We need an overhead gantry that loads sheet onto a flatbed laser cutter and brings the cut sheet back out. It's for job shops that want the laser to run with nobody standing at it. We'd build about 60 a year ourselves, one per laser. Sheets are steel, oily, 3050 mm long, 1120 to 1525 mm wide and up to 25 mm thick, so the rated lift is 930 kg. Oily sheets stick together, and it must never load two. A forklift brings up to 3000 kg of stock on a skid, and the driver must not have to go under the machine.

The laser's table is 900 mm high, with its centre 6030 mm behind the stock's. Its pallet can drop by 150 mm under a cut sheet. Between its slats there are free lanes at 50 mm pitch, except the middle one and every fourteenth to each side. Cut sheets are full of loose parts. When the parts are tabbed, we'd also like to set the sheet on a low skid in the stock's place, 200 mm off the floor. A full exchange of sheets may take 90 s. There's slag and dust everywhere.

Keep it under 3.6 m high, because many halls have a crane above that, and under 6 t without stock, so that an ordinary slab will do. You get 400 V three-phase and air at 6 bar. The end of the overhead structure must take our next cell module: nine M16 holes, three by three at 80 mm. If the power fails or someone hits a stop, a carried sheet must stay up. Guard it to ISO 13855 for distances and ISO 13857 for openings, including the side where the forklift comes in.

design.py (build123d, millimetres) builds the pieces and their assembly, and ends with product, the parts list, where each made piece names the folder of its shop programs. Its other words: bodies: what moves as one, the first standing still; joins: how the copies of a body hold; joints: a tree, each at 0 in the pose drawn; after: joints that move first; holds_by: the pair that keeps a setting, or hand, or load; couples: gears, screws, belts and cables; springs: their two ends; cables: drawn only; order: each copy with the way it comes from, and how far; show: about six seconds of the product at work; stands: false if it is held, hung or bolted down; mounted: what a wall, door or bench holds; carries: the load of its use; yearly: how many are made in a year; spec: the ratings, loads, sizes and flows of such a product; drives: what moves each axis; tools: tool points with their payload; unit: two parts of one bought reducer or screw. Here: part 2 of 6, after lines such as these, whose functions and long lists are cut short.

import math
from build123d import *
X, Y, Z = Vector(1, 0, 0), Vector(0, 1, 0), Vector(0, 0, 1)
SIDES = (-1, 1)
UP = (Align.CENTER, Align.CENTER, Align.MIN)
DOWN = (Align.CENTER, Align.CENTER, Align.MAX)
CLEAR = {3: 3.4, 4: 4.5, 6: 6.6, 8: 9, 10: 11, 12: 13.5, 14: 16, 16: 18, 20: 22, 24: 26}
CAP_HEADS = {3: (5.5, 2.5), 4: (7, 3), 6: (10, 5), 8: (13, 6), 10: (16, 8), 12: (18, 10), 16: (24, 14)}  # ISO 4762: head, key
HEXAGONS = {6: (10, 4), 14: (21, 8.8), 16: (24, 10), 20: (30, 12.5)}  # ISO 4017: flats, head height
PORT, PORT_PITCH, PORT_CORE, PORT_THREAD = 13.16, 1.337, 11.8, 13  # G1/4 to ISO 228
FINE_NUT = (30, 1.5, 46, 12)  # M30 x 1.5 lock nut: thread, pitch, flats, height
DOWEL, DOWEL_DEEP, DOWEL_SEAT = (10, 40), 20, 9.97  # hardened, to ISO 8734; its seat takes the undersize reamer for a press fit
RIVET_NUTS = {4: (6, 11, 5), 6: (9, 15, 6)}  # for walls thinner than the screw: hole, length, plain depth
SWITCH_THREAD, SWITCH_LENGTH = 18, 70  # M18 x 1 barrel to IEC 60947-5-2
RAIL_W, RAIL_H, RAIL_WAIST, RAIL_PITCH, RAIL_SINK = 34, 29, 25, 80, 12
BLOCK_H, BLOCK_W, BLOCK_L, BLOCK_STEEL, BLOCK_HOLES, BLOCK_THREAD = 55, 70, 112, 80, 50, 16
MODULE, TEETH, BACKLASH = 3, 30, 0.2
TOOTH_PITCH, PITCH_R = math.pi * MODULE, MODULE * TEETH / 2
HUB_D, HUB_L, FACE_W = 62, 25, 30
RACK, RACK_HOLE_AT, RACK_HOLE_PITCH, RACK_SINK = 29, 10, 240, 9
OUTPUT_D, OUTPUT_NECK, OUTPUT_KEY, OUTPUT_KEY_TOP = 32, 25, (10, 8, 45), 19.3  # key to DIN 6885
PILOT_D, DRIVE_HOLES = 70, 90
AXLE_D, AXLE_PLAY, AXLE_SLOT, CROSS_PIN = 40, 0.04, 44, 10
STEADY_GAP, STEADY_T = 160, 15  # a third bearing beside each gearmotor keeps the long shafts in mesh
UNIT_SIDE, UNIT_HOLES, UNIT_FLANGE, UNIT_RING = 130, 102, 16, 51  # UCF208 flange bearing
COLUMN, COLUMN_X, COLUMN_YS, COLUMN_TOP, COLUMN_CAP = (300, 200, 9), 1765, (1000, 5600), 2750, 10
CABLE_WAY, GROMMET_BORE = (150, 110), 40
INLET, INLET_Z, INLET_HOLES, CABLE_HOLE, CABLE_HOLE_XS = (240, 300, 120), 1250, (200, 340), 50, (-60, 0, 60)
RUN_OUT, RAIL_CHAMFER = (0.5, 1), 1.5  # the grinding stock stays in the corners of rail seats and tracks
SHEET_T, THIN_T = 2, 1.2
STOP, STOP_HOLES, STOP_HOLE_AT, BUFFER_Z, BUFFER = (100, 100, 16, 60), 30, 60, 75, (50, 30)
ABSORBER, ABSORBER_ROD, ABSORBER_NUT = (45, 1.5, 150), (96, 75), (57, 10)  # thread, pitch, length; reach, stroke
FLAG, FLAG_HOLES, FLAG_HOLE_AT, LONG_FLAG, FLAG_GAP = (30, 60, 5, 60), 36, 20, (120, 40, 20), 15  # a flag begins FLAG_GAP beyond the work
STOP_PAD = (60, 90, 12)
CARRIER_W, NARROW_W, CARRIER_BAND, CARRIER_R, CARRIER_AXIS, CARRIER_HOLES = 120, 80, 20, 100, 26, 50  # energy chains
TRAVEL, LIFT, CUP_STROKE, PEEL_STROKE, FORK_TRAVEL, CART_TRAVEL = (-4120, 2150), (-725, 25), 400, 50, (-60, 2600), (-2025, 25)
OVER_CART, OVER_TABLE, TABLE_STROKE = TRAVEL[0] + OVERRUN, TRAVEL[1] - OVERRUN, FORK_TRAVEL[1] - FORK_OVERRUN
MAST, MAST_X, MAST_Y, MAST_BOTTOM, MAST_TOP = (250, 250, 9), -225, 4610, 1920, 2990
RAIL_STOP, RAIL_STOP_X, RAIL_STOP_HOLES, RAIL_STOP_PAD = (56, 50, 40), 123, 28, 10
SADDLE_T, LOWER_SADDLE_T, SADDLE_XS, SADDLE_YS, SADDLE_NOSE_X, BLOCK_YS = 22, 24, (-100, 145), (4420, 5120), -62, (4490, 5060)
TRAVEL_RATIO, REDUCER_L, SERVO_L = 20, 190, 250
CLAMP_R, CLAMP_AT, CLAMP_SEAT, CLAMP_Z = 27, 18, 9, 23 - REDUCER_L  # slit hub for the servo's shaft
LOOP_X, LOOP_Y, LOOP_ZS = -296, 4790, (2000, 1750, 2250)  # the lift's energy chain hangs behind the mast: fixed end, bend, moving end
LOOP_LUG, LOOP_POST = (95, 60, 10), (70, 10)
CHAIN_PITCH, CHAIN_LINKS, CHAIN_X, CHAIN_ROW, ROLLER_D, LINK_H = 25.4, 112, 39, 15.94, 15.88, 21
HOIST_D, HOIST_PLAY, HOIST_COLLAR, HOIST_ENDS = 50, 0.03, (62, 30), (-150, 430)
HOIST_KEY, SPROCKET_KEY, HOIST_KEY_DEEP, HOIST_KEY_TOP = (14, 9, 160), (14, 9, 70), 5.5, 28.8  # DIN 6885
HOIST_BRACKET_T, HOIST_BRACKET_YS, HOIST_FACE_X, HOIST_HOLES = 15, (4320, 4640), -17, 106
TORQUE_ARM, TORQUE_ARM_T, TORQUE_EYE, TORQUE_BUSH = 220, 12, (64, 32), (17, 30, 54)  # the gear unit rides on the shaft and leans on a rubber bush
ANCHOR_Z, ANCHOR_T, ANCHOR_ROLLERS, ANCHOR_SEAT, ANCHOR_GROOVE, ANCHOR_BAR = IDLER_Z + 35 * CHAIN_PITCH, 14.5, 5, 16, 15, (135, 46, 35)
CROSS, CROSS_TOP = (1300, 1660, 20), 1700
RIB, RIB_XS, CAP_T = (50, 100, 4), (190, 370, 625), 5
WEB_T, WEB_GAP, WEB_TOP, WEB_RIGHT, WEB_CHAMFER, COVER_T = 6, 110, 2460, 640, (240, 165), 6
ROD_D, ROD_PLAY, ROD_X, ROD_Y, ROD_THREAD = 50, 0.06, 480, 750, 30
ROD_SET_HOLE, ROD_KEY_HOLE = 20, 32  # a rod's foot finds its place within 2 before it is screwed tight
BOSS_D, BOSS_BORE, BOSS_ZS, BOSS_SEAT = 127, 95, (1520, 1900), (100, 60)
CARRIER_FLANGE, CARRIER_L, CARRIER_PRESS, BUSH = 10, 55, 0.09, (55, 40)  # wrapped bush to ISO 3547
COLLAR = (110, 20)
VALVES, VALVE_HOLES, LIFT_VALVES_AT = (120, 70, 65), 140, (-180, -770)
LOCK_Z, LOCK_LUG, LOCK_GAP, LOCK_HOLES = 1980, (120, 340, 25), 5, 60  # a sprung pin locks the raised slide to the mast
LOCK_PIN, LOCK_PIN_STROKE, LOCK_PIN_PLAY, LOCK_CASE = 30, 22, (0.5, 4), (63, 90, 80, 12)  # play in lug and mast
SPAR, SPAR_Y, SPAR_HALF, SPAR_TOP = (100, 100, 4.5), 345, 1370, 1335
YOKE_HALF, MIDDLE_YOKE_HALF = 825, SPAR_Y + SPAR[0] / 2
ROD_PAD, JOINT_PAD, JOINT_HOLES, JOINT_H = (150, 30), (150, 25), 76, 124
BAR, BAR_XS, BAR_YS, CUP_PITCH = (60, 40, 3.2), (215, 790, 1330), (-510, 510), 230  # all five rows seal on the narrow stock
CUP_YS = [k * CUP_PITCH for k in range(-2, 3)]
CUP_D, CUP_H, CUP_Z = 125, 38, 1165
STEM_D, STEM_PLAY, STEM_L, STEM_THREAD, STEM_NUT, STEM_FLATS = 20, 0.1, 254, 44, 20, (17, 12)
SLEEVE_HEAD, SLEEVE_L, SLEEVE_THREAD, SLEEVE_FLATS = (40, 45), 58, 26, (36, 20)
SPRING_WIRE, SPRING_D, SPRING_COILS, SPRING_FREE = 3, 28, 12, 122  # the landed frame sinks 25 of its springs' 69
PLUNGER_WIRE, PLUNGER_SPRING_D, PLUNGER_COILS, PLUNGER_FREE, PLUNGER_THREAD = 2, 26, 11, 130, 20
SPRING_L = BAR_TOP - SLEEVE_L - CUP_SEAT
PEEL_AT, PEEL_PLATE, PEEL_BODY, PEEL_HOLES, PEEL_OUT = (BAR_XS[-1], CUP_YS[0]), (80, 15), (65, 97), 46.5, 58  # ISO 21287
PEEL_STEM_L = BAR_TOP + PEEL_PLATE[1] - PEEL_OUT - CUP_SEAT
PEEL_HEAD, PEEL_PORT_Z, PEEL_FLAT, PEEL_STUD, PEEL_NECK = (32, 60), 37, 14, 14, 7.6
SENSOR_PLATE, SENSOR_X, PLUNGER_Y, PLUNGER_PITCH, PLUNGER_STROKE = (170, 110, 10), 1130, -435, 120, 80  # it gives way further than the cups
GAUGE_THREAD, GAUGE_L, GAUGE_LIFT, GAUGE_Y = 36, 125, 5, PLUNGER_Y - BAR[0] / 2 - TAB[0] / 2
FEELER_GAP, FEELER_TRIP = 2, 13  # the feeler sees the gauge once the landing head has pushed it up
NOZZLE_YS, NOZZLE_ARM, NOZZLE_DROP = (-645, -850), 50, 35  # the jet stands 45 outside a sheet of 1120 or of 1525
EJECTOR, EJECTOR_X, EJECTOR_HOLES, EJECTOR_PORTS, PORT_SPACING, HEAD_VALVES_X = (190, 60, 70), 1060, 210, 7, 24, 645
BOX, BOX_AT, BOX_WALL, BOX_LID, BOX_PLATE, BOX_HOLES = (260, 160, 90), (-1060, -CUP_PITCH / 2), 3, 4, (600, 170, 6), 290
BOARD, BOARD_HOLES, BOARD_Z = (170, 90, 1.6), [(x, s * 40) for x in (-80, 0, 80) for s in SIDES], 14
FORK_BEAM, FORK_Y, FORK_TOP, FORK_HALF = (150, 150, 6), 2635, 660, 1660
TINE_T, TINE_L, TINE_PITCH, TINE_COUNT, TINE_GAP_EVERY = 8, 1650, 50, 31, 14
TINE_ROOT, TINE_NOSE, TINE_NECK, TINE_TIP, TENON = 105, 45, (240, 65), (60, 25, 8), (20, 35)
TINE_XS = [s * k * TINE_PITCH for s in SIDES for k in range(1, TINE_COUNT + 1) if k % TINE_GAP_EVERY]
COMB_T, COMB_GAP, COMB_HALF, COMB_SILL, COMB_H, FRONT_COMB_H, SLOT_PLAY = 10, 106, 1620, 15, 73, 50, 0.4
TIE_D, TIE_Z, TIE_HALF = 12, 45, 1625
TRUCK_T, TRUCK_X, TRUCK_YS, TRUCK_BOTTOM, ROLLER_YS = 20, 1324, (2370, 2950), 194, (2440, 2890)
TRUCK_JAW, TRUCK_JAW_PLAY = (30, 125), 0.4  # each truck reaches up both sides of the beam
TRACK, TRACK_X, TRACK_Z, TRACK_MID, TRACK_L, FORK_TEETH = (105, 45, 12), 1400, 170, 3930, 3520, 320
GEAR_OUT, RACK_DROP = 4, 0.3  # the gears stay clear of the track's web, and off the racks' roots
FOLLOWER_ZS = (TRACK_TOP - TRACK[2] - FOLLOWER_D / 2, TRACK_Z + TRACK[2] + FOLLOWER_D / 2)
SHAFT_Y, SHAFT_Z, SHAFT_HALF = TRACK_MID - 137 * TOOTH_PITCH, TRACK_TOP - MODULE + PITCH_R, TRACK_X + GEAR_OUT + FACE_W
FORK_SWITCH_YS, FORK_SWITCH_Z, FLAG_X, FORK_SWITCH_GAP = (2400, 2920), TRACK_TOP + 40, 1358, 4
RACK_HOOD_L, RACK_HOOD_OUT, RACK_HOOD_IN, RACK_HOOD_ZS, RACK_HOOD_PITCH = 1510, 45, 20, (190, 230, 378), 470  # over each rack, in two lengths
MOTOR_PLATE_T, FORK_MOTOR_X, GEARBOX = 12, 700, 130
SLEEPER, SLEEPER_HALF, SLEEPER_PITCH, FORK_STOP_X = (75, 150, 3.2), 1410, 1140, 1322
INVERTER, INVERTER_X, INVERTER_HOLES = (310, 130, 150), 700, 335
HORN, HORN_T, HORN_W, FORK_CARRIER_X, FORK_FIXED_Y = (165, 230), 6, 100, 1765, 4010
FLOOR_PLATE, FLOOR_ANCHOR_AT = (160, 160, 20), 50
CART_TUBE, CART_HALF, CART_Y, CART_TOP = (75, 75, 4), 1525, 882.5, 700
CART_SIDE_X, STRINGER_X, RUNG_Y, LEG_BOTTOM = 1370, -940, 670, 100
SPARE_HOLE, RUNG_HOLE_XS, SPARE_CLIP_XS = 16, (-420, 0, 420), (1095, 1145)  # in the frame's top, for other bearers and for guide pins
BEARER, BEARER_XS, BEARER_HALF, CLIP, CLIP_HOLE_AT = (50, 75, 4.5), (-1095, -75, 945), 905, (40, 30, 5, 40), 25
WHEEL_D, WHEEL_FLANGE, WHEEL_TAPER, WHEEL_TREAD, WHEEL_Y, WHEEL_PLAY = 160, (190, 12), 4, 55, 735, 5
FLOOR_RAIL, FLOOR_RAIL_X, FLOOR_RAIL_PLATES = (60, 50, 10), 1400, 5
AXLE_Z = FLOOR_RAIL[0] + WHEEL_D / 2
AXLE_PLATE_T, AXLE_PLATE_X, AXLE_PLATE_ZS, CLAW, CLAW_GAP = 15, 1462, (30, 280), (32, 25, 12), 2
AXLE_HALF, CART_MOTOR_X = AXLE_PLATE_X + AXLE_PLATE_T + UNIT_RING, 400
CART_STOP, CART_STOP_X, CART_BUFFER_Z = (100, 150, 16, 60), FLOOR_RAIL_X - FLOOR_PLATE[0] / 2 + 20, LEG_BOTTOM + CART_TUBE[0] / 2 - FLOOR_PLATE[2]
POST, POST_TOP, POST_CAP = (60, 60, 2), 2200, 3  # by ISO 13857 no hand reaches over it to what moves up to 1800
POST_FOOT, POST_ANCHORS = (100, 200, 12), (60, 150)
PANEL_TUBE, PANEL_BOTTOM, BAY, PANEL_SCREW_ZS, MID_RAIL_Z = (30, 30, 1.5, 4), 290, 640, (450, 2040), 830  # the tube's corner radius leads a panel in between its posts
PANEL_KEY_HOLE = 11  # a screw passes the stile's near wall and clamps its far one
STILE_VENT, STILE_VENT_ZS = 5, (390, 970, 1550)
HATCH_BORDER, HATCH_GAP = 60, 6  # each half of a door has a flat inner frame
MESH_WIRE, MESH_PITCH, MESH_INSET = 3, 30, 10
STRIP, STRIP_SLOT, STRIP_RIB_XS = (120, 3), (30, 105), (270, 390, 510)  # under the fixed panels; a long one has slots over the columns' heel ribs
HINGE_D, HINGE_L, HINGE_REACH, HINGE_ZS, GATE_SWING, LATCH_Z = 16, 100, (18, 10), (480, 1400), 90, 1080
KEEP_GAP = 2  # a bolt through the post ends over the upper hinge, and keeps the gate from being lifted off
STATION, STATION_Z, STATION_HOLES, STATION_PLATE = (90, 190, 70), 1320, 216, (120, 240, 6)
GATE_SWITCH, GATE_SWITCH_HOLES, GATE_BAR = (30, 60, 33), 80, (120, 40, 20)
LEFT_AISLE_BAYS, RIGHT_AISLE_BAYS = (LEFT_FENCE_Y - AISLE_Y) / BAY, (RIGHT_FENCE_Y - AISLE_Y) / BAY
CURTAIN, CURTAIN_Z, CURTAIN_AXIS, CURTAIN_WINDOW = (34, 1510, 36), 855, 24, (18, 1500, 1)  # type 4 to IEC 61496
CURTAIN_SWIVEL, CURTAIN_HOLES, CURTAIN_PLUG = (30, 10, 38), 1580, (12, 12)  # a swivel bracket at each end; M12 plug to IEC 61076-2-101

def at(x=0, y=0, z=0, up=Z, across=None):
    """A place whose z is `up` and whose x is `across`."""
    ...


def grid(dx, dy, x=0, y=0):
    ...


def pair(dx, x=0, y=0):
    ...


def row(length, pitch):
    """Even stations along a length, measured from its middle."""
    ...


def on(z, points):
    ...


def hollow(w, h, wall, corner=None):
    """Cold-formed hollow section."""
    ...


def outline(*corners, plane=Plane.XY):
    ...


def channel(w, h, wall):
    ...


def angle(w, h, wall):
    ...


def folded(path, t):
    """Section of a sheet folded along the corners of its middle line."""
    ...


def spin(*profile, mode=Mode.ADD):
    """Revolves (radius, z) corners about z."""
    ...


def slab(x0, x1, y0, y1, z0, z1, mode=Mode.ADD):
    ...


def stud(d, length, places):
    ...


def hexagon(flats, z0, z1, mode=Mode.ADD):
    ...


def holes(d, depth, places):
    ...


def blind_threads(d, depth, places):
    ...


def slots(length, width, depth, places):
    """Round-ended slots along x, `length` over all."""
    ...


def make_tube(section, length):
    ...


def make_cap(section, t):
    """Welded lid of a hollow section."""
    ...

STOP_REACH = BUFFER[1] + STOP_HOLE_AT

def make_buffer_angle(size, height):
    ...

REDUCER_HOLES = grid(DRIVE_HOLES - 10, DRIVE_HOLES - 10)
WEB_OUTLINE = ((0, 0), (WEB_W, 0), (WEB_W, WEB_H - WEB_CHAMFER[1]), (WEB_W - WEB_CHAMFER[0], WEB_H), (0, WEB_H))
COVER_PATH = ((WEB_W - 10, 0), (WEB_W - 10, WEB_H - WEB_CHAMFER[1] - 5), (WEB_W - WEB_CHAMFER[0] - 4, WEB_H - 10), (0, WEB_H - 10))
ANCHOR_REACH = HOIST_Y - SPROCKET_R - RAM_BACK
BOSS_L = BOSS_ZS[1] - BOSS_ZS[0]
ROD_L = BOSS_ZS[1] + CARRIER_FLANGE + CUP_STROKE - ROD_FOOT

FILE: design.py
def make_lock_lug():
    """The pin passes at the origin."""
    w, h, t = LOCK_LUG
    with BuildPart() as lug:
        slab(-w / 2, w / 2, CROSS_TOP - LOCK_Z, CROSS_TOP - LOCK_Z + h, 0, t)
        holes(LOCK_PIN + LOCK_PIN_PLAY[0], t, [at(0, 0, t)])
        holes(8, t, on(t, grid(LOCK_HOLES, LOCK_HOLES)))
    return lug.part


def make_loop_post():
    (w, t), h = LOOP_POST, LOOP_ZS[2] - CROSS_TOP
    with BuildPart() as post:
        slab(-w / 2, w / 2, 0, h + 30, 0, t)
        holes(6, t, on(t, pair(CARRIER_HOLES, y=h)))
    return post.part


def make_chain_anchor():
    """Two rows of teeth that reach between the rollers of a duplex chain."""
    length, width, top = ANCHOR_BAR
    with BuildPart() as anchor:
        Box(*ANCHOR_BAR, align=UP)
        slab(-length, length, ANCHOR_T - width / 2, width / 2 - ANCHOR_T, ANCHOR_GROOVE, top, Mode.SUBTRACT)
        slots(2 * ANCHOR_SEAT, ANCHOR_SEAT, width, [at(x, width / 2, ANCHOR_REACH + ANCHOR_SEAT / 2, Y, Z) for x in row(ANCHOR_ROLLERS * CHAIN_PITCH, CHAIN_PITCH)])
    return anchor.part


def make_web():
    with BuildPart() as web:
        extrude(outline(*WEB_OUTLINE), WEB_T)
    return web.part


def make_web_cover():
    with BuildPart() as cover:
        extrude(folded(COVER_PATH, COVER_T), WEB_GAP)
    return cover.part


def make_boss():
    (seat_d, seat_l), r = BOSS_SEAT, BOSS_D / 2  # the seats of all four are bored on the welded slide
    end = ((BOSS_BORE / 2, seat_l), (seat_d / 2, seat_l), (seat_d / 2, 1), (seat_d / 2 + 1, 0), (r, 0))
    with BuildPart() as boss:
        spin(*end, *((x, BOSS_L - z) for x, z in end[::-1]))
    return boss.part


def make_bush_carrier():
    r, lip, top = (BOSS_SEAT[0] + CARRIER_PRESS) / 2, ROD_D / 2 + 1, CARRIER_L
    with BuildPart() as carrier:
        spin((lip, -CARRIER_FLANGE), (BOSS_D / 2, -CARRIER_FLANGE), (BOSS_D / 2, 0), (r, 0), (r, top - 2), (r - 1, top), (BUSH[0] / 2 + 1, top), (BUSH[0] / 2, top - 1), (BUSH[0] / 2, top - BUSH[1] - 2), (lip, top - BUSH[1] - 2))
    return carrier.part


def make_guide_rod():
    r = ROD_D / 2  # chromed shafting as sold: the play is in the bushes
    with BuildPart() as rod:
        spin((0, 0), (r - 1, 0), (r, 2), (r, ROD_L - 2), (r - 1, ROD_L), (0, ROD_L))
        blind_threads(16, ROD_THREAD, [at(up=-Z), at(0, 0, ROD_L)])
    return rod.part


def make_rod_collar():
    r, h = COLLAR[0] / 2, COLLAR[1]
    with BuildPart() as collar:
        spin((CLEAR[16] / 2, 0), (r, 0), (r, h - 3), (r - 3, h), (CLEAR[16] / 2, h))
    return collar.part


# ---------------------------------------------------------------- cup frame

CUPS = [(s * x, y) for s in SIDES for x in BAR_XS for y in CUP_YS if (x, y) != (BAR_XS[0], 0)]
SPRUNG_CUPS = [p for p in CUPS if p != PEEL_AT]
BAR_L = BAR_YS[1] - BAR_YS[0]
SENSOR_BAR_L = BAR_XS[2] - BAR_XS[1] - BAR[0]
PLUNGERS = pair(PLUNGER_PITCH, SENSOR_X, PLUNGER_Y)
FEELER_Z = CUP_Z + GAUGE_LIFT + GAUGE_L + FEELER_TRIP
SPAR_SCREW_XS = [x for s in SIDES for x, _ in pair(EJECTOR_HOLES, s * EJECTOR_X)] + [x for x, _ in pair(VALVE_HOLES, HEAD_VALVES_X)]


def make_spar():
    with BuildPart() as spar:
        extrude(hollow(*SPAR), SPAR_HALF, both=True)
        holes(RIVET_NUTS[6][0], SPAR[2], [at(0, SPAR[1] / 2, z, Y) for z in SPAR_SCREW_XS])
    return spar.part


def make_yoke():
    stations = [YOKE_HALF + s * ROD_Y for s in SIDES]
    with BuildPart() as yoke:
        extrude(hollow(*SPAR), 2 * YOKE_HALF)
        holes(ROD_SET_HOLE, SPAR[2], [at(0, -SPAR[1] / 2, z, -Y) for z in stations])
        holes(ROD_KEY_HOLE, SPAR[2], [at(0, SPAR[1] / 2, z, Y) for z in stations])
    return yoke.part


def make_middle_yoke():
    return make_tube(SPAR, 2 * MIDDLE_YOKE_HALF)


def make_spar_cap():
    return make_cap(SPAR, CAP_T)


def make_rod_pad():
    r, h, bore = ROD_PAD[0] / 2, ROD_PAD[1], ROD_SET_HOLE / 2
    with BuildPart() as pad:
        spin((bore, 0), (r, 0), (r, h / 2), (r - h / 2, h), (bore, h))
    return pad.part


def make_joint_pad():
    with BuildPart() as pad:
        Cylinder(JOINT_PAD[0] / 2, JOINT_PAD[1], align=UP)
        holes(12, JOINT_PAD[1], on(JOINT_PAD[1], grid(JOINT_HOLES, JOINT_HOLES)))
    return pad.part


def make_cup_bar():
    with BuildPart() as bar:
        extrude(hollow(*BAR), BAR_L)
        holes(FINE_NUT[0] + 0.5, BAR[1], [at(0, BAR[1] / 2, y - BAR_YS[0], Y) for y in CUP_YS])
    return bar.part


def make_sensor_bar():
    with BuildPart() as bar:
        extrude(hollow(*BAR), SENSOR_BAR_L)
        holes(FINE_NUT[0] + 0.5, BAR[1], [at(0, BAR[1] / 2, x - BAR_XS[1] - BAR[0] / 2, Y) for x, _ in PLUNGERS])
    return bar.part


def make_bar_cap():
    return make_cap(BAR, CAP_T)


def spanner_flats(flats, length, top):
    for s in SIDES:
        slab(-flats, flats, s * flats / 2, s * flats, top - length, top, Mode.SUBTRACT)


def sleeve_profile():
    r, bore, (head_d, head_l) = FINE_NUT[0] / 2, (STEM_D + STEM_PLAY) / 2, SLEEVE_HEAD
    return (bore, -SLEEVE_L), (r - 1, -SLEEVE_L), (r, 1 - SLEEVE_L), (r, 0), (head_d / 2, 0), (head_d / 2, head_l), (bore, head_l)


def make_stem_sleeve():
    with BuildPart() as sleeve:
        spin(*sleeve_profile())
        spanner_flats(*SLEEVE_FLATS, SLEEVE_HEAD[1])
    return sleeve.part


def stem_profile(bore):
    r = STEM_D / 2
    return (bore / 2, 0), (r, 0), (r, STEM_L - 1), (r - 1, STEM_L), (bore / 2, STEM_L)


def make_cup_stem():
    with BuildPart() as stem:
        spin(*stem_profile(PORT_CORE))
        holes(PORT, PORT_THREAD, [at(up=-Z), at(0, 0, STEM_L)])
        spanner_flats(*STEM_FLATS, STEM_L)
    return stem.part


def make_plunger_stem():
    with BuildPart() as stem:
        spin(*stem_profile(0))
        blind_threads(10, PLUNGER_THREAD, [at(up=-Z)])
        spanner_flats(*STEM_FLATS, STEM_L)
    return stem.part


def make_stem_spring():
    return make_ring(SPRING_D - 2 * SPRING_WIRE, SPRING_D, SPRING_L)


def make_plunger_spring():
    return make_ring(PLUNGER_SPRING_D - 2 * PLUNGER_WIRE, PLUNGER_SPRING_D, SPRING_L)


def make_peel_plate():
    side, t = PEEL_PLATE
    with BuildPart() as plate:
        with BuildSketch():
            RectangleRounded(side, side, 6)
        extrude(amount=t)
        holes(30, t, [at(0, 0, t)])
        holes(6, t, on(t, grid(PEEL_HOLES, PEEL_HOLES)))
    return plate.part


def make_peel_stem():
    (head_d, head_l), top, r = PEEL_HEAD, PEEL_STEM_L, STEM_D / 2
    with BuildPart() as stem:
        spin((0, 0), (head_d / 2, 0), (head_d / 2, head_l), (r, head_l), (r, top), (PEEL_NECK / 2, top), (PEEL_NECK / 2, top + 3), (5, top + 3), (5, top + PEEL_STUD - 1), (4, top + PEEL_STUD), (0, top + PEEL_STUD))
        slab(PEEL_FLAT, head_d, -head_d, head_d, PEEL_PORT_Z - 10, PEEL_PORT_Z + 10, Mode.SUBTRACT)
        holes(PORT_CORE, PEEL_PORT_Z + 10, [at(up=-Z)])
        holes(PORT, PORT_THREAD, [at(up=-Z)])
        holes(PORT_CORE, PEEL_FLAT, [at(PEEL_FLAT, 0, PEEL_PORT_Z, X)])
        holes(PORT, 10, [at(PEEL_FLAT, 0, PEEL_PORT_Z, X)])
    return stem.part


def make_sensor_plate():
    """The origin lies between its two stems."""
    (w, h, t), nozzles = SENSOR_PLATE, [(0, y - PLUNGER_Y) for y in NOZZLE_YS]
    back = NOZZLE_ARM / 2
    with BuildPart() as plate:
        slab(-w / 2, w / 2, back - h, back, 0, t)
        slab(-back, back, nozzles[-1][1] - back, 0, 0, t)
        fillet(plate.edges().filter_by(Axis.Z), 10)
        holes(CLEAR[10], t, on(t, pair(PLUNGER_PITCH)))
        holes(GAUGE_THREAD, t, [at(0, GAUGE_Y - PLUNGER_Y, t)])
        holes(PORT, t, on(t, nozzles))
    return plate.part


def make_box_plate():
    with BuildPart() as plate:
        Box(*BOX_PLATE, align=UP)
        holes(6, BOX_PLATE[2], on(BOX_PLATE[2], pair(BOX_HOLES)))
    return plate.part


def make_head_board():
    """Its lamp is for service, and is read with the lid off."""
    with BuildPart() as board:
        Box(*BOARD, align=UP)
        holes(3.2, BOARD[2], on(BOARD[2], BOARD_HOLES))
    return board.part


# ---------------------------------------------------------------- fork

FORK_BOTTOM = FORK_TOP - FORK_BEAM[1]
TINE_Y = FORK_Y - COMB_GAP / 2
SLEEPER_YS = [TRACK_MID + y for y in row(4 * SLEEPER_PITCH, SLEEPER_PITCH)]
FORK_RACK_HOLES = row(FORK_TEETH * TOOTH_PITCH, RACK_HOLE_PITCH)
FORK_GEAR_X = FORK_MOTOR_X + MOTOR_PLATE_T - OUTPUT_NECK
FLAG_YS = [y + run + s * (FLAG_GAP + FLAG[3] / 2) for s, y, run in zip(SIDES, FORK_SWITCH_YS, (0, TABLE_STROKE))]
HORN_PATH = ((HORN_T / 2, -FORK_BEAM[1] + 20), (HORN_T / 2, HORN[1]), (HORN[0], HORN[1]))
RACK_HOOD_PATH = [(THIN_T / 2, RACK_HOOD_ZS[0]), (THIN_T / 2, RACK_HOOD_ZS[1]), (RACK_HOOD_OUT, RACK_HOOD_ZS[1]), (RACK_HOOD_OUT, RACK_HOOD_ZS[2]), (-RACK_HOOD_IN, RACK_HOOD_ZS[2])]
RACK_HOOD_SCREW_Z, RACK_HOOD_HOLES = RACK_HOOD_ZS[0] + 15, row(4 * RACK_HOOD_PITCH, RACK_HOOD_PITCH)
RACK_HOOD_SPOTS = [s * RACK_HOOD_L / 2 + z for s in SIDES for z in RACK_HOOD_HOLES]


def axle_slot(t, places):
    """Open toward -y, so that the built-up shaft is lifted in."""
    slots(400 + AXLE_SLOT, AXLE_SLOT, t, [p * at(0, -200, t, Z, Y) for p in places])


def make_fork_beam():
    with BuildPart() as beam:
        extrude(hollow(*FORK_BEAM), FORK_HALF, both=True)
        holes(6, FORK_BEAM[2], [at(-FORK_BEAM[0] / 2, 0, z, -X) for z, _ in pair(INVERTER_HOLES, INVERTER_X)])
    return beam.part


def make_fork_cap():
    return make_cap(FORK_BEAM, CAP_T)


def make_comb(height, slot_h):
    with BuildPart() as comb:
        with BuildSketch():
            Rectangle(2 * COMB_HALF, height, align=(Align.CENTER, Align.MIN))
            with Locations(*((x, COMB_SILL) for x in TINE_XS)):
                Rectangle(TINE_T + SLOT_PLAY, slot_h, align=(Align.CENTER, Align.MIN), mode=Mode.SUBTRACT)
        extrude(amount=COMB_T)
    return comb.part


def make_heel_comb():
    return make_comb(COMB_H, TENON[1] + SLOT_PLAY)


def make_front_comb():
    return make_comb(FRONT_COMB_H, FRONT_COMB_H)


def make_tie_lug():
    with BuildPart() as lug:
        slab(-COMB_GAP / 2, COMB_GAP / 2, 0, COMB_H, 0, COMB_T)
        holes(TIE_D + 0.5, COMB_T, [at(0, TIE_Z, COMB_T)])
    return lug.part


def make_tine():
    (neck_x, neck_h), (tip_l, tip_h, point), top = TINE_NECK, TINE_TIP, TINE_ROOT
    with BuildPart() as tine:
        with BuildSketch() as sketch:
            add(outline((-TENON[0], 0), (COMB_GAP + 2 * COMB_T, 0), (neck_x, top - neck_h), (TINE_L, top - tip_h), (TINE_L, top - tip_h + point), (TINE_L - tip_l, top), (0, top), (0, TENON[1]), (-TENON[0], TENON[1])))
            fillet(sketch.vertices().sort_by_distance((0, top, 0))[0], TINE_NOSE)
        extrude(amount=TINE_T)
        holes(TIE_D + 0.5, TINE_T, [at(COMB_GAP / 2, TIE_Z - COMB_SILL, TINE_T)])
    return tine.part


def make_truck():
    (y0, y1), z0, z1, t = (y - SHAFT_Y for y in TRUCK_YS), TRUCK_BOTTOM - SHAFT_Z, FORK_BOTTOM - SHAFT_Z, TRUCK_T
    (jaw_w, jaw_h), gap, beam = TRUCK_JAW, (FORK_BEAM[0] + TRUCK_JAW_PLAY) / 2, FORK_Y - SHAFT_Y
    jaws = [(beam + s * y, z) for s in SIDES[::-1] for y, z in ((gap + jaw_w + 20, z1), (gap + jaw_w, z1 + jaw_h), (gap, z1 + jaw_h), (gap, z1))[::s]]
    with BuildPart() as truck:
        with BuildSketch() as sketch:
            add(outline((y0, z0), (y1, z0), (y1, 20), *jaws, (y0, 20)))
            fillet([sketch.vertices().sort_by_distance((*corner, 0))[0] for corner in jaws[3:5]], 2 * FORK_BEAM[2] - 2)
        extrude(amount=t)
        axle_slot(t, [at()])
        holes(14, t, on(t, grid(UNIT_HOLES, UNIT_HOLES)))
        holes(FINE_NUT[0], t, [at(y - SHAFT_Y, z - SHAFT_Z, t) for y, z in zip(ROLLER_YS, FOLLOWER_ZS)])
        holes(SWITCH_THREAD, t, [at(y - SHAFT_Y, FORK_SWITCH_Z - SHAFT_Z, t) for y in FORK_SWITCH_YS])
    return truck.part


def make_motor_plate(*corners):
    """The cross shaft passes at the origin; the gearmotor sits one centre distance toward -x."""
    t = MOTOR_PLATE_T
    with BuildPart() as plate:
        extrude(outline(*corners), t)
        axle_slot(t, [at()])
        holes(PILOT_D, t, [at(-2 * PITCH_R, 0, t)])
        holes(CLEAR[10], t, on(t, grid(DRIVE_HOLES, DRIVE_HOLES, -2 * PITCH_R)))
    return plate.part


def make_fork_motor_plate():
    top = FORK_BOTTOM - SHAFT_Z
    return make_motor_plate((-160, -70), (60, -70), (60, top), (-60, top), (-160, 70))


def make_steady(*corners):
    """Carries a shaft's third bearing; `corners` reach up to the beam or across to the sill."""
    with BuildPart() as plate:
        extrude(outline((-70, 70), (-70, -70), *corners), STEADY_T)
        axle_slot(STEADY_T, [at()])
        holes(14, STEADY_T, on(STEADY_T, grid(UNIT_HOLES, UNIT_HOLES)))
    return plate.part


def make_fork_steady():
    top = FORK_BOTTOM - SHAFT_Z
    return make_steady((70, -70), (70, 70), (55, top), (-55, top))


def axle_profile(half):
    r = (AXLE_D - AXLE_PLAY) / 2
    return (r - 0.4, -half), (r, 2 - half), (r, half - 2), (r - 0.4, half)


def make_axle(half, pins):
    with BuildPart() as axle:
        spin((0, -half), *axle_profile(half), (0, half))
        holes(CROSS_PIN, AXLE_D, [at(AXLE_D / 2, 0, z, X) for z in pins])
    return axle.part


def make_fork_shaft():
    return make_axle(SHAFT_HALF, [s * (TRACK_X + GEAR_OUT - HUB_L / 2) for s in SIDES] + [FORK_GEAR_X - HUB_L / 2])


def make_chain_horn():
    with BuildPart() as horn:
        extrude(folded(HORN_PATH, HORN_T), HORN_W)
        holes(6, HORN_T, [at(x, HORN[1] + HORN_T / 2, HORN_W / 2, Y) for x, _ in pair(CARRIER_HOLES, FORK_CARRIER_X - FORK_HALF - CAP_T)])
    return horn.part


def make_track():
    """A drawn roller profile. Treads and web are ground on the welded frame, so that gauge and play hold along the run."""
    with BuildPart() as track:
        extrude(channel(*TRACK), TRACK_L / 2, both=True)
        for s in SIDES:
            slab(s * (TRACK[0] / 2 - TRACK[2]), s * (TRACK[0] / 2 - TRACK[2] - RUN_OUT[0]), TRACK[2], TRACK[2] + RUN_OUT[1], -TRACK_L / 2, TRACK_L / 2)
        holes(8, TRACK[2], [at(TRACK[0] / 2 - RACK_DROP - RACK + RACK_HOLE_AT, 0, z, -Y) for z in FORK_RACK_HOLES])
        holes(6, TRACK[2], [at(RACK_HOOD_SCREW_Z - TRACK_Z - TRACK[0] / 2, 0, z, -Y) for z in RACK_HOOD_SPOTS])
        holes(6, TRACK[2], [at(TRACK[0] / 2, TRACK_X - FLAG_X - FLAG_HOLE_AT, z, X) for y in FLAG_YS for z, _ in pair(FLAG_HOLES, TRACK_MID - y)])
    return track.part


def make_rack_hood():
    """Keeps slugs and dross out of the rack; the fork's gear runs under it."""
    with BuildPart() as hood:
        extrude(folded(RACK_HOOD_PATH, THIN_T), RACK_HOOD_L)
        holes(CLEAR[6], THIN_T, [at(0, RACK_HOOD_SCREW_Z, RACK_HOOD_L / 2 + z, -X) for z in RACK_HOOD_HOLES])
    return hood.part


def make_sleeper():
    with BuildPart() as sleeper:
        extrude(hollow(*SLEEPER), SLEEPER_HALF, both=True)
    return sleeper.part


def make_stop_pad():
    with BuildPart() as pad:
        Box(*STOP_PAD, align=UP)
        holes(8, STOP_PAD[2], on(STOP_PAD[2], pair(STOP_HOLES)))
    return pad.part


def make_floor_plate():
    with BuildPart() as plate:
        with BuildSketch():
            RectangleRounded(*FLOOR_PLATE[:2], 5)
        extrude(amount=FLOOR_PLATE[2])
        holes(CLEAR[16], FLOOR_PLATE[2], [at(FLOOR_ANCHOR_AT, 0, FLOOR_PLATE[2])])
    return plate.part


def make_stop_plate():
    with BuildPart() as plate:
        add(make_floor_plate())
        holes(8, FLOOR_PLATE[2], on(FLOOR_PLATE[2], pair(STOP_HOLES, FLOOR_RAIL_X - FLOOR_PLATE[0] / 2 - CART_STOP_X)))
    return plate.part


# ---------------------------------------------------------------- cart

TUBE = CART_TUBE[0]
CART_INSIDE, LEG_X = CART_Y - TUBE / 2, CART_HALF - TUBE / 2
RUNG_XS = (STRINGER_X + TUBE / 2, CART_SIDE_X - TUBE / 2)
LEG_L = CART_TOP - TUBE - LEG_BOTTOM
CLIP_SCREW_XS = [x + s * (BEARER[0] / 2 + CLIP_HOLE_AT) for x in BEARER_XS for s in SIDES]
WHEEL_X = FLOOR_RAIL_X - WHEEL_PLAY - WHEEL_FLANGE[1] - HUB_L
CART_GEAR_X = CART_MOTOR_X + MOTOR_PLATE_T - OUTPUT_NECK
CART_STOP_YS = (CART_TRAVEL[0] - CART_Y - TUBE / 2, CART_TRAVEL[1] + CART_Y + TUBE / 2)
CART_CARRIER_X = FORK_HALF + CAP_T - FORK_CARRIER_X - TUBE / 2
RAIL_PLATE_YS = (CART_STOP_YS[0] - STOP_REACH, CART_STOP_YS[1] + STOP_REACH)
FLOOR_RAIL_L = RAIL_PLATE_YS[1] - RAIL_PLATE_YS[0] + FLOOR_PLATE[1]


def make_cart_rail():
    with BuildPart() as rail:
        extrude(hollow(*CART_TUBE), CART_HALF, both=True)
        holes(RIVET_NUTS[6][0], CART_TUBE[2], [at(0, TUBE / 2, z, Y) for z in CLIP_SCREW_XS + list(SPARE_CLIP_XS)])
        holes(SPARE_HOLE, CART_TUBE[2], [at(0, TUBE / 2, z, Y) for z in (-LEG_X, 0, LEG_X)])
    return rail.part


def make_cart_side():
    return make_tube(CART_TUBE, 2 * CART_INSIDE)

def make_cart_rung():
    with BuildPart() as rung:
        extrude(hollow(*CART_TUBE), RUNG_XS[1] - RUNG_XS[0])
        holes(SPARE_HOLE, CART_TUBE[2], [at(0, TUBE / 2, x - RUNG_XS[0], Y) for x in RUNG_HOLE_XS])
    return rung.part


def make_cart_leg():
    return make_tube(CART_TUBE, LEG_L)


def make_middle_leg():
    return make_tube(CART_TUBE, LEG_L - TUBE)


def make_cart_sill():
    return make_tube(CART_TUBE, 2 * LEG_X - TUBE)


def make_cart_cap():
    return make_cap(CART_TUBE, CAP_T)


def make_bearer():
    return make_tube(BEARER, 2 * BEARER_HALF)


def make_bearer_cap():
    return make_cap(BEARER, CAP_T)


def make_bearer_clip():
    with BuildPart() as clip:
        extrude(angle(*CLIP[:3]), CLIP[3] / 2, both=True)
        holes(CLEAR[6], CLIP[2], [at(CLIP_HOLE_AT, 0, 0, -Y)])
    return clip.part


def make_axle_plate():
    (z0, z1), leg, t = (z - AXLE_Z for z in AXLE_PLATE_ZS), CART_INSIDE - WHEEL_Y, AXLE_PLATE_T
    with BuildPart() as plate:
        extrude(outline((-75, -75), (60, -75), (leg - CLAW[1], z0), (leg, z0), (leg, z1), (60, z1), (-75, 75)), t)
        axle_slot(t, [at()])
        holes(14, t, on(t, grid(UNIT_HOLES, UNIT_HOLES)))
    return plate.part


def make_claw():
    with BuildPart() as claw:
        Box(*CLAW, align=UP)  # reaches under the rail's head, against tipping when a truck sets stock down
    return claw.part


SILL_Y = CART_INSIDE - WHEEL_Y
SILL_CORNERS = ((SILL_Y - 30, -70), (SILL_Y, LEG_BOTTOM - AXLE_Z), (SILL_Y, LEG_BOTTOM + TUBE - AXLE_Z), (SILL_Y - 35, 70))


def make_cart_motor_plate():
    return make_motor_plate((-160, -70), *SILL_CORNERS, (-160, 70))


def make_cart_steady():
    return make_steady(*SILL_CORNERS)


def wheel_profile():
    r, tread, (flange_d, flange_l) = AXLE_D / 2, WHEEL_D / 2, WHEEL_FLANGE
    back, front = HUB_L + flange_l, HUB_L + flange_l + WHEEL_TREAD
    return (r + 0.5, 0), (HUB_D / 2, 0), (HUB_D / 2, HUB_L), (flange_d / 2, HUB_L), (flange_d / 2, back - WHEEL_TAPER), (tread, back), (tread, front - 2), (tread - 2, front), (r + 0.5, front), (r, front - 0.5), (r, 0.5)


def make_wheel():
    with BuildPart() as wheel:
        spin(*wheel_profile())
        holes(CROSS_PIN, HUB_D, [at(HUB_D / 2, 0, HUB_L / 2, X)])
    return wheel.part


def make_front_axle():
    return make_axle(AXLE_HALF, [s * (WHEEL_X + HUB_L / 2) for s in SIDES])


def make_rear_axle():
    return make_axle(AXLE_HALF, [s * (WHEEL_X + HUB_L / 2) for s in SIDES] + [CART_GEAR_X - HUB_L / 2])


def make_floor_rail():
    with BuildPart() as rail:
        extrude(channel(*FLOOR_RAIL), FLOOR_RAIL_L / 2, both=True)
    return rail.part


def make_cart_stop():
    return make_buffer_angle(CART_STOP, CART_BUFFER_Z)


# ---------------------------------------------------------------- fence

POST_L = POST_TOP - POST_CAP - POST_FOOT[2]
STILE_Z, PANEL_H = PANEL_BOTTOM + PANEL_TUBE[0], POST_TOP - PANEL_BOTTOM
STILE_L = PANEL_H - 2 * PANEL_TUBE[0]
HATCH_ZS = ((STILE_Z, MID_RAIL_Z - PANEL_TUBE[0] / 2), (MID_RAIL_Z + PANEL_TUBE[0] / 2, STILE_Z + STILE_L))
HATCH_W = BAY - POST[0] - 2 * (PANEL_TUBE[0] + HATCH_GAP)
HINGE_OFF, KEEP_Z = 10, HINGE_ZS[1] + HINGE_L + KEEP_GAP + 3


def panel_width(bays):
    return bays * BAY - POST[0]


def make_drilled_post(*faces):
    """The fence runs along x; a panel is screwed to each of `faces`."""
    with BuildPart() as post:
        extrude(hollow(*POST), POST_L)
        holes(RIVET_NUTS[6][0], POST[2], [at(*(way * POST[0] / 2 + Z * (z - POST_FOOT[2])), way) for way in faces for z in PANEL_SCREW_ZS])
    return post.part


def make_post():
    return make_drilled_post(X, -X)


def make_corner_post():
    return make_drilled_post(X, Y)


def make_switch_post(side, *faces):
    """With a switch on one side of the fence."""
    with BuildPart() as post:
        add(make_drilled_post(*faces))
        holes(RIVET_NUTS[4][0], POST[2], [at(0, side * POST[0] / 2, LATCH_Z - POST_FOOT[2] + s * GATE_SWITCH_HOLES / 2, side * Y) for s in SIDES])
    return post.part


def make_latch_post():
    return make_switch_post(-1, -X)


def make_stop_post():
    return make_switch_post(1, X, -X)


def make_gate_post():
    with BuildPart() as post:
        add(make_drilled_post(X))
        for s, d in zip(SIDES, (CLEAR[6], RIVET_NUTS[6][0])):
            holes(d, POST[2], [at(-HINGE_OFF, s * POST[0] / 2, KEEP_Z - POST_FOOT[2], s * Y)])
    return post.part


def make_curtain_post(side):
    """Ends a fence; the light curtain is screwed to the side that faces the aisle."""
    with BuildPart() as post:
        add(make_drilled_post(-X))
        holes(RIVET_NUTS[6][0], POST[2], [at(0, side * POST[0] / 2, CURTAIN_Z - POST_FOOT[2] + s * CURTAIN_HOLES / 2, side * Y) for s in SIDES])
    return post.part


def make_sender_post():
    return make_curtain_post(1)


def make_receiver_post():
    """The aisle's control station is screwed to its front, outside the curtain."""
    with BuildPart() as post:
        add(make_curtain_post(-1))
        holes(RIVET_NUTS[6][0], POST[2], [at(POST[0] / 2, 0, LATCH_Z - POST_FOOT[2] + s * STATION_HOLES / 2, X) for s in SIDES])
    return post.part


def make_post_foot():
    with BuildPart() as foot:
        with BuildSketch():
            RectangleRounded(*POST_FOOT[:2], 8)
        extrude(amount=POST_FOOT[2])
        holes(CLEAR[12], POST_FOOT[2], on(POST_FOOT[2], grid(*POST_ANCHORS)))
    return foot.part


def make_post_cap():
    return make_cap(POST, POST_CAP)


def make_stile():
    with BuildPart() as stile:
        extrude(hollow(*PANEL_TUBE), STILE_L)
        for d, way in ((CLEAR[6], -X), (PANEL_KEY_HOLE, X)):
            holes(d, PANEL_TUBE[2], [at(*(way * PANEL_TUBE[0] / 2 + Z * (z - STILE_Z)), way) for z in PANEL_SCREW_ZS])
        holes(STILE_VENT, PANEL_TUBE[1], [at(0, PANEL_TUBE[1] / 2, z - STILE_Z, Y) for z in STILE_VENT_ZS])
    return stile.part


def make_short_rail():
    return make_tube(PANEL_TUBE, panel_width(1))


def make_long_rail():
    return make_tube(PANEL_TUBE, panel_width(2))


def make_left_aisle_rail():
    return make_tube(PANEL_TUBE, panel_width(LEFT_AISLE_BAYS))


def make_right_aisle_rail():
    return make_tube(PANEL_TUBE, panel_width(RIGHT_AISLE_BAYS))


def make_strip(bays, ribs=()):
    """Hangs from the lower rail of a fixed panel."""
    (h, t), (slot_w, slot_h) = STRIP, STRIP_SLOT
    with BuildPart() as strip:
        slab(MESH_INSET, panel_width(bays) - MESH_INSET, -h, 0, 0, t)
        for x in ribs:
            slab(x - slot_w / 2, x + slot_w / 2, -h, slot_h - h, 0, t, Mode.SUBTRACT)
    return strip.part


def make_short_strip():
    return make_strip(1)


def make_long_strip():
    return make_strip(2, STRIP_RIB_XS)


def make_left_aisle_strip():
    return make_strip(LEFT_AISLE_BAYS)


def make_right_aisle_strip():
    return make_strip(RIGHT_AISLE_BAYS)


def make_middle_rail():
    return make_tube(PANEL_TUBE, panel_width(1) - 2 * PANEL_TUBE[0])


def make_rail_cap():
    return make_cap(PANEL_TUBE, POST_CAP)


def make_blind(bays):
    with BuildPart() as panel:
        Box(panel_width(bays) - 2 * MESH_INSET, PANEL_H - 2 * MESH_INSET, THIN_T, align=UP)
    return panel.part


def make_blind_panel():
    return make_blind(1)


def make_wide_blind_panel():
    return make_blind(2)


def make_hatch_frame(z0, z1):
    h = z1 - z0 - 2 * HATCH_GAP
    with BuildPart() as frame:
        with BuildSketch():
            RectangleRounded(HATCH_W, h, 3)
            RectangleRounded(HATCH_W - 2 * HATCH_BORDER, h - 2 * HATCH_BORDER, 3, mode=Mode.SUBTRACT)
        extrude(amount=SHEET_T)
    return frame.part


def make_lower_frame():
    return make_hatch_frame(*HATCH_ZS[0])


def make_upper_frame():
    return make_hatch_frame(*HATCH_ZS[1])


def make_gate_bar():
    """One stops the open gate by its middle rail; the other laps the latch post and meets the lock."""
    with BuildPart() as bar:
        Box(*GATE_BAR, align=UP)
    return bar.part


def make_station_plate():
    with BuildPart() as plate:
        Box(*STATION_PLATE, align=UP)
        holes(6, STATION_PLATE[2], [at(0, s * STATION_HOLES / 2, STATION_PLATE[2]) for s in SIDES])
    return plate.part


# ---------------------------------------------------------------- standard parts and units as sold

def make_cap_screw(d, length):
    head, key = CAP_HEADS[d]
    with BuildPart() as screw:
        spin((0, -length), (d / 2, -length), (d / 2, 0), (head / 2, 0), (head / 2, d), (0, d))
        hexagon(key, 0.45 * d, d, Mode.SUBTRACT)
    return screw.part


def make_bolt(d, length):
    with BuildPart() as bolt:
        Cylinder(d / 2, length, align=DOWN)
        hexagon(HEXAGONS[d][0], 0, HEXAGONS[d][1])
    return bolt.part


def make_nut(d, flats, height):
    with BuildPart() as nut:
        hexagon(flats, 0, height)
        holes(d, height, [at(0, 0, height)])
    return nut.part


def make_rivet_nut(d):
    """Flush kind; the bulge behind the wall is left out."""
    outside, length, plain = RIVET_NUTS[d]
    with BuildPart() as nut:
        spin((d / 2, -length), (outside / 2, -length), (outside / 2, 0), (d / 2 + 0.4, 0), (d / 2 + 0.4, -plain), (d / 2, -plain))
    return nut.part


def make_grommet(bore):
    r, wall = CABLE_HOLE / 2, COLUMN[2]
    with BuildPart() as grommet:
        spin((bore / 2, 3), (r + 2, 3), (r + 2, 0), (r, 0), (r, -wall), (r + 2, -wall), (r + 2, -wall - 3), (bore / 2, -wall - 3))
    return grommet.part


def make_edge_guard():
    length, width = CABLE_WAY
    with BuildPart() as guard:
        for grow, z0, z1 in ((4, -3, 0), (0, 0, COLUMN_CAP), (4, COLUMN_CAP, COLUMN_CAP + 3)):
            with BuildSketch(Plane.XY.offset(z0)):
                SlotOverall(length + grow, width + grow)
                SlotOverall(length - 10, width - 10, mode=Mode.SUBTRACT)
            extrude(amount=z1 - z0)
    return guard.part


def make_set_screw():
    with BuildPart() as screw:
        spin((0, -6), (2.7, -6), (4, -4.7), (4, 0), (0, 0))
        hexagon(4, -3, 0, Mode.SUBTRACT)
    return screw.part


def make_rod(d, length):
    with BuildPart() as rod:
        Cylinder(d / 2, length, align=DOWN)
    return rod.part


def make_ring(inside, outside, height):
    with BuildPart() as ring:
        Cylinder(outside / 2, height, align=UP)
        holes(inside, height, [at(0, 0, height)])
    return ring.part


def make_key(width, height, length):
    with BuildPart() as key:
        with BuildSketch():
            SlotOverall(length, width)
        extrude(amount=height)
    return key.part


def make_buffer():
    r, h = BUFFER[0] / 2, BUFFER[1]
    with BuildPart() as buffer:
        spin((0, -10), (5, -10), (5, 0), (r, 0), (r, h - 3), (r - 3, h), (0, h))
    return buffer.part


def make_dowel():
    r, length = DOWEL[0] / 2, DOWEL[1]
    with BuildPart() as dowel:
        spin((0, 0), (r - 0.5, 0), (r, 1.5), (r, length - 1.5), (r - 0.5, length), (0, length))
    return dowel.part


def make_absorber():
    """The button's face is z = 0. Its rod is drawn out and in one with the body"""
    (d, _, length), reach = ABSORBER, ABSORBER_ROD[0]
    with BuildPart() as absorber:
        spin((0, 0), (16, 0), (17.5, 1.5), (17.5, 15), (7, 15), (7, reach), (d / 2, reach), (d / 2, reach + length), (0, reach + length))
    return absorber.part


def make_absorber_nut():
    d, h = ABSORBER_NUT
    with BuildPart() as nut:
        add(make_ring(ABSORBER[0], d, h))
        with PolarLocations(d / 2, 4):
            Box(5, 6, h, align=UP, mode=Mode.SUBTRACT)  # for a hook spanner
    return nut.part


def make_stop_cushion():
    with BuildPart() as cushion:
        Box(RAIL_STOP[0], RAIL_STOP[2], RAIL_STOP_PAD, align=UP)
    return cushion.part


def rail_section(play):
    w, n, h = RAIL_W / 2 + play, RAIL_WAIST / 2 + play, RAIL_H
    half = [(w - RAIL_CHAMFER, -play), (w, RAIL_CHAMFER - play), (w, 0.45 * h), (n, 0.58 * h), (n, 0.68 * h), (w, 0.8 * h), (w, h + play)]
    return outline(*half, *((-y, z) for y, z in half[::-1]), plane=Plane.YZ)


def make_rail(length):
    stations = on(RAIL_H, [(x, 0) for x in row(length, RAIL_PITCH)])
    with BuildPart() as rail:
        extrude(rail_section(0), length / 2, both=True)
        holes(CLEAR[8], RAIL_H, stations)
        holes(14, RAIL_SINK, stations)
    return rail.part


def make_block():
    with BuildPart() as block:
        slab(-BLOCK_STEEL / 2, BLOCK_STEEL / 2, -BLOCK_W / 2, BLOCK_W / 2, 7.5, BLOCK_H)
        slab(-BLOCK_L / 2, BLOCK_L / 2, 1 - BLOCK_W / 2, BLOCK_W / 2 - 1, 7.5, BLOCK_H - 2)  # end caps with wipers
        extrude(rail_section(0.05), BLOCK_L, both=True, mode=Mode.SUBTRACT)
        holes(8, BLOCK_THREAD, on(BLOCK_H, grid(BLOCK_HOLES, BLOCK_HOLES)))
    return block.part


def make_rack(teeth):
    """Teeth toward y; it begins and ends in the middle of a gap."""
    half, lean, root = teeth * TOOTH_PITCH / 2, math.tan(math.radians(20)), RACK - 2.25 * MODULE
    tip_w, root_w = ((TOOTH_PITCH - BACKLASH) / 4 + k * MODULE * lean for k in (-1, 1.25))
    crest = [(x + dx, y) for x in row(2 * half, TOOTH_PITCH) for dx, y in ((-root_w, root), (-tip_w, RACK), (tip_w, RACK), (root_w, root))]
    stations = on(RACK, [(x, RACK_HOLE_AT) for x in row(2 * half, RACK_HOLE_PITCH)])
    with BuildPart() as rack:
        slab(-half, half, 0, RACK_HOLE_AT + 9, 0, RACK)
        holes(CLEAR[8], RACK, stations)
        holes(14, RACK_SINK, stations)
        extrude(Face(Wire.make_polygon([(half, root), (half, RACK_HOLE_AT + 9), (-half, RACK_HOLE_AT + 9), (-half, root), *crest])), RACK, dir=Z)
    return rack.part


OUTPUT_END = OUTPUT_NECK + HUB_L + FACE_W - 1
OUTPUT_KEY_AT, OUTPUT_KEY_FLOOR = OUTPUT_NECK + (HUB_L + FACE_W) / 2, OUTPUT_D / 2 - 5


def make_output_shaft():
    """Of a gear unit whose flange is z = 0."""
    r = OUTPUT_D / 2 - 0.01
    with BuildPart() as shaft:
        spin((0, -80), (15.3, -80), (15.3, -100), (45, -100), (45, -70), (22, -70), (22, OUTPUT_NECK), (r, OUTPUT_NECK), (r, OUTPUT_END), (0, OUTPUT_END))
        slots(OUTPUT_KEY[2], OUTPUT_KEY[0], 5, [at(OUTPUT_D / 2, 0, OUTPUT_KEY_AT, X, Z)])
        holes(12, 28, [at(0, 0, OUTPUT_END)])
    return shaft.part


def output_end(flange_holes):
    stud(PILOT_D - 0.05, 6, [at()])
    spin((0, -100.1), (45.5, -100.1), (45.5, -69.9), (22.05, -69.9), (22.05, 6), (0, 6), mode=Mode.SUBTRACT)
    holes(10, 20, on(0, flange_holes))


def finned_motor(d, length, place):
    """Stator frame with fins, brake and fan cowl, along the place's z."""
    with BuildSketch(Plane(place)) as frame:
        Circle(d / 2 - 10)
        with PolarLocations(d / 2 - 7, 20, 9):
            Rectangle(14, 4)
    extrude(frame.sketch, 0.6 * length)
    stud(d, 0.4 * length, [place * at(0, 0, 0.6 * length)])


GEARMOTOR_PLUG = Vector(-GEARBOX / 2 - 100, -100, -GEARBOX / 2)


def make_gearmotor():
    """Right-angle brake gearmotor; its motor points to -x."""
    half = GEARBOX / 2
    with BuildPart() as case:
        Box(GEARBOX, GEARBOX, GEARBOX, align=DOWN)
        fillet(case.edges().filter_by(Axis.Z), 10)
        finned_motor(GEARBOX - 4, 300, at(-half, 0, -half, -X))
        slab(GEARMOTOR_PLUG.X - 50, GEARMOTOR_PLUG.X + 50, -45, GEARMOTOR_PLUG.Y, -half - 40, -half + 40)  # terminal box
        output_end(grid(DRIVE_HOLES, DRIVE_HOLES))
    return case.part


SERVO_HOLES = grid(102.5, 102.5)  # 130 flange: 145 bolt circle, 110 pilot


def make_reducer():
    with BuildPart() as case:
        Box(104, 104, 22, align=DOWN)
        Cylinder(55, REDUCER_L - 40, align=DOWN, mode=Mode.ADD)
        slab(-65, 65, -65, 65, -REDUCER_L, 40 - REDUCER_L)
        output_end(REDUCER_HOLES)
        spin((0, -100), (15.05, -100), (15.05, -114.9), (30.5, -114.9), (30.5, -130.1), (CLAMP_R + 1, -130.1), (CLAMP_R + 1, 6 - REDUCER_L), (55, 6 - REDUCER_L), (55, -REDUCER_L), (0, -REDUCER_L), mode=Mode.SUBTRACT)
        holes(8, 18, [at(x, y, -REDUCER_L, -Z) for x, y in SERVO_HOLES])
        holes(12, 65, [at(CLAMP_AT, 65, CLAMP_Z, Y)])  # way for the key to the clamp screw
    return case.part


def make_reducer_input():
    top = 12 - REDUCER_L
    with BuildPart() as hub:
        spin((0, -80.3), (15, -80.3), (15, -115), (30, -115), (30, -130), (CLAMP_R, -130), (CLAMP_R, top), (11, top), (11, top + 40), (0, top + 40))
        slab(0, CLAMP_R, -0.75, 0.75, top, top + 30, Mode.SUBTRACT)
        holes(11, CLAMP_R - CLAMP_SEAT, [at(CLAMP_AT, CLAMP_R, CLAMP_Z, Y)])
        holes(CLEAR[6], CLAMP_SEAT, [at(CLAMP_AT, CLAMP_SEAT, CLAMP_Z, Y)])
        holes(6, CLAMP_R, [at(CLAMP_AT, 0, CLAMP_Z, Y)])
    return hub.part


def make_servo():
    with BuildPart() as case:
        Box(130, 130, 12, align=UP)
        with BuildSketch() as body:
            Rectangle(130, 130)
            chamfer(body.vertices(), 40)
        extrude(amount=SERVO_L - 45)
        Cylinder(52, SERVO_L, align=UP)  # brake and absolute encoder
        Cylinder(54.98, 5, align=DOWN)
        for z, d in ((SERVO_L - 80, 28), (SERVO_L - 22, 20)):  # power and feedback sockets
            stud(d, 85, [at(0, 0, z, -X)])
        spin((0, -5), (12.55, -5), (12.55, 29.9), (36, 29.9), (36, 140.1), (0, 140.1), mode=Mode.SUBTRACT)
        holes(CLEAR[8], 12, on(12, SERVO_HOLES))
    return case.part


def make_servo_rotor():
    with BuildPart() as rotor:
        spin((0, -50), (11, -50), (11, -6), (12.5, -6), (12.5, 30), (35, 30), (35, 140), (0, 140))
    return rotor.part


HOIST_MOTOR_Z, HOIST_CASE_L, HOLLOW_END = 125, 200, 220


def make_hoist_gearmotor():
    """Shaft-mounted helical-bevel unit; its motor points to +x."""
    with BuildPart() as case:
        with BuildSketch():
            with Locations((40, 0)):
                RectangleRounded(280, 200, 50)
        extrude(amount=HOIST_CASE_L)
        finned_motor(210, 480, at(180, 0, HOIST_MOTOR_Z, X))
        slab(250, 380, 80, 150, HOIST_MOTOR_Z - 55, HOIST_MOTOR_Z + 55)  # terminal box
        spin((0, 0), (35.05, 0), (35.05, 74.9), (81, 74.9), (81, 115.1), (35.05, 115.1), (35.05, HOIST_CASE_L), (0, HOIST_CASE_L), mode=Mode.SUBTRACT)
        holes(12, 24, [at(x, y, 0, -Z) for x, y in grid(HOIST_HOLES, HOIST_HOLES)])
    return case.part


def make_hollow_shaft():
    r = HOIST_D / 2
    with BuildPart() as shaft:
        spin((r, 0), (35, 0), (35, 75), (80, 75), (80, 115), (35, 115), (35, HOLLOW_END), (r, HOLLOW_END))
        slab(0, HOIST_KEY_TOP, -HOIST_KEY[0] / 2, HOIST_KEY[0] / 2, 0, HOLLOW_END, Mode.SUBTRACT)
        holes(8, 12, [at(0, 35, HOLLOW_END - 9, Y)])
    return shaft.part


def make_torque_arm():
    """Its eye lies toward -x."""
    (eye_d, eye_l), t = TORQUE_EYE, TORQUE_ARM_T
    with BuildPart() as arm:
        with BuildSketch():
            Circle(92)
            Polygon((-TORQUE_ARM, -eye_d / 2 + 4), (-25, -85), (-25, 85), (-TORQUE_ARM, eye_d / 2 - 4), align=None)
        extrude(amount=-t)
        stud(eye_d, eye_l, [at(-TORQUE_ARM, 0, -(eye_l + t) / 2)])
        holes(TORQUE_BUSH[2], eye_l, [at(-TORQUE_ARM, 0, (eye_l - t) / 2)])
        holes(80, t, [at()])
        holes(CLEAR[12], t, on(0, grid(HOIST_HOLES, HOIST_HOLES)))
    return arm.part


TORQUE_SLEEVE_L = 2 * (HOIST_FACE_X - SADDLE_NOSE_X - HOIST_BRACKET_T) - TORQUE_ARM_T
LOCK_PIN_OUT, LOCK_PISTON = LOCK_LUG[2] + LOCK_GAP + MAST[2] + 6, (50, 15)


def make_lock_case():
    d, length, flange, t = LOCK_CASE
    with BuildPart() as case:
        with BuildSketch():
            RectangleRounded(flange, flange, 8)
        extrude(amount=t)
        Cylinder(d / 2, length, align=UP)
        holes(LOCK_PISTON[0], LOCK_PISTON[1] + LOCK_PIN_STROKE, [at(0, 0, 2 * t + LOCK_PISTON[1] + LOCK_PIN_STROKE)])
        holes(LOCK_PIN + 0.1, 2 * t, [at(0, 0, 2 * t)])
        holes(CLEAR[8], t, on(t, grid(LOCK_HOLES, LOCK_HOLES)))
    return case.part


def make_lock_pin():
    r, piston, seat = LOCK_PIN / 2, LOCK_PISTON[0] / 2 - 0.05, 2 * LOCK_CASE[3]
    with BuildPart() as pin:
        spin((0, -LOCK_PIN_OUT), (r - 2, -LOCK_PIN_OUT), (r, 4 - LOCK_PIN_OUT), (r, seat), (piston, seat), (piston, seat + LOCK_PISTON[1]), (0, seat + LOCK_PISTON[1]))
    return pin.part


PILLOW_RING, UNIT_RING_SIZE = (HOIST_D, 62.5, -19, 32.6), (AXLE_D, 52, -19, 30.2)  # bore, rim, ends from the balls
UNIT_BALLS, GRUB_IN = 21, 8


def make_inner_ring(bore, rim, z0, z1):
    r = rim / 2
    with BuildPart() as ring:
        spin((bore / 2, z0), (r, z0), (r, -5), (r + 6, -5), (r + 6, 5), (r, 5), (r, z1), (bore / 2, z1))
        holes(8, r - bore / 2 + 2, [at(0, r, z1 - GRUB_IN, Y)])
    return ring.part


def ring_seat(rim, place):
    for d, width in ((rim + 0.1, 80), (rim + 12.4, 10.2)):
        holes(d, width, [place * at(0, 0, width / 2)])
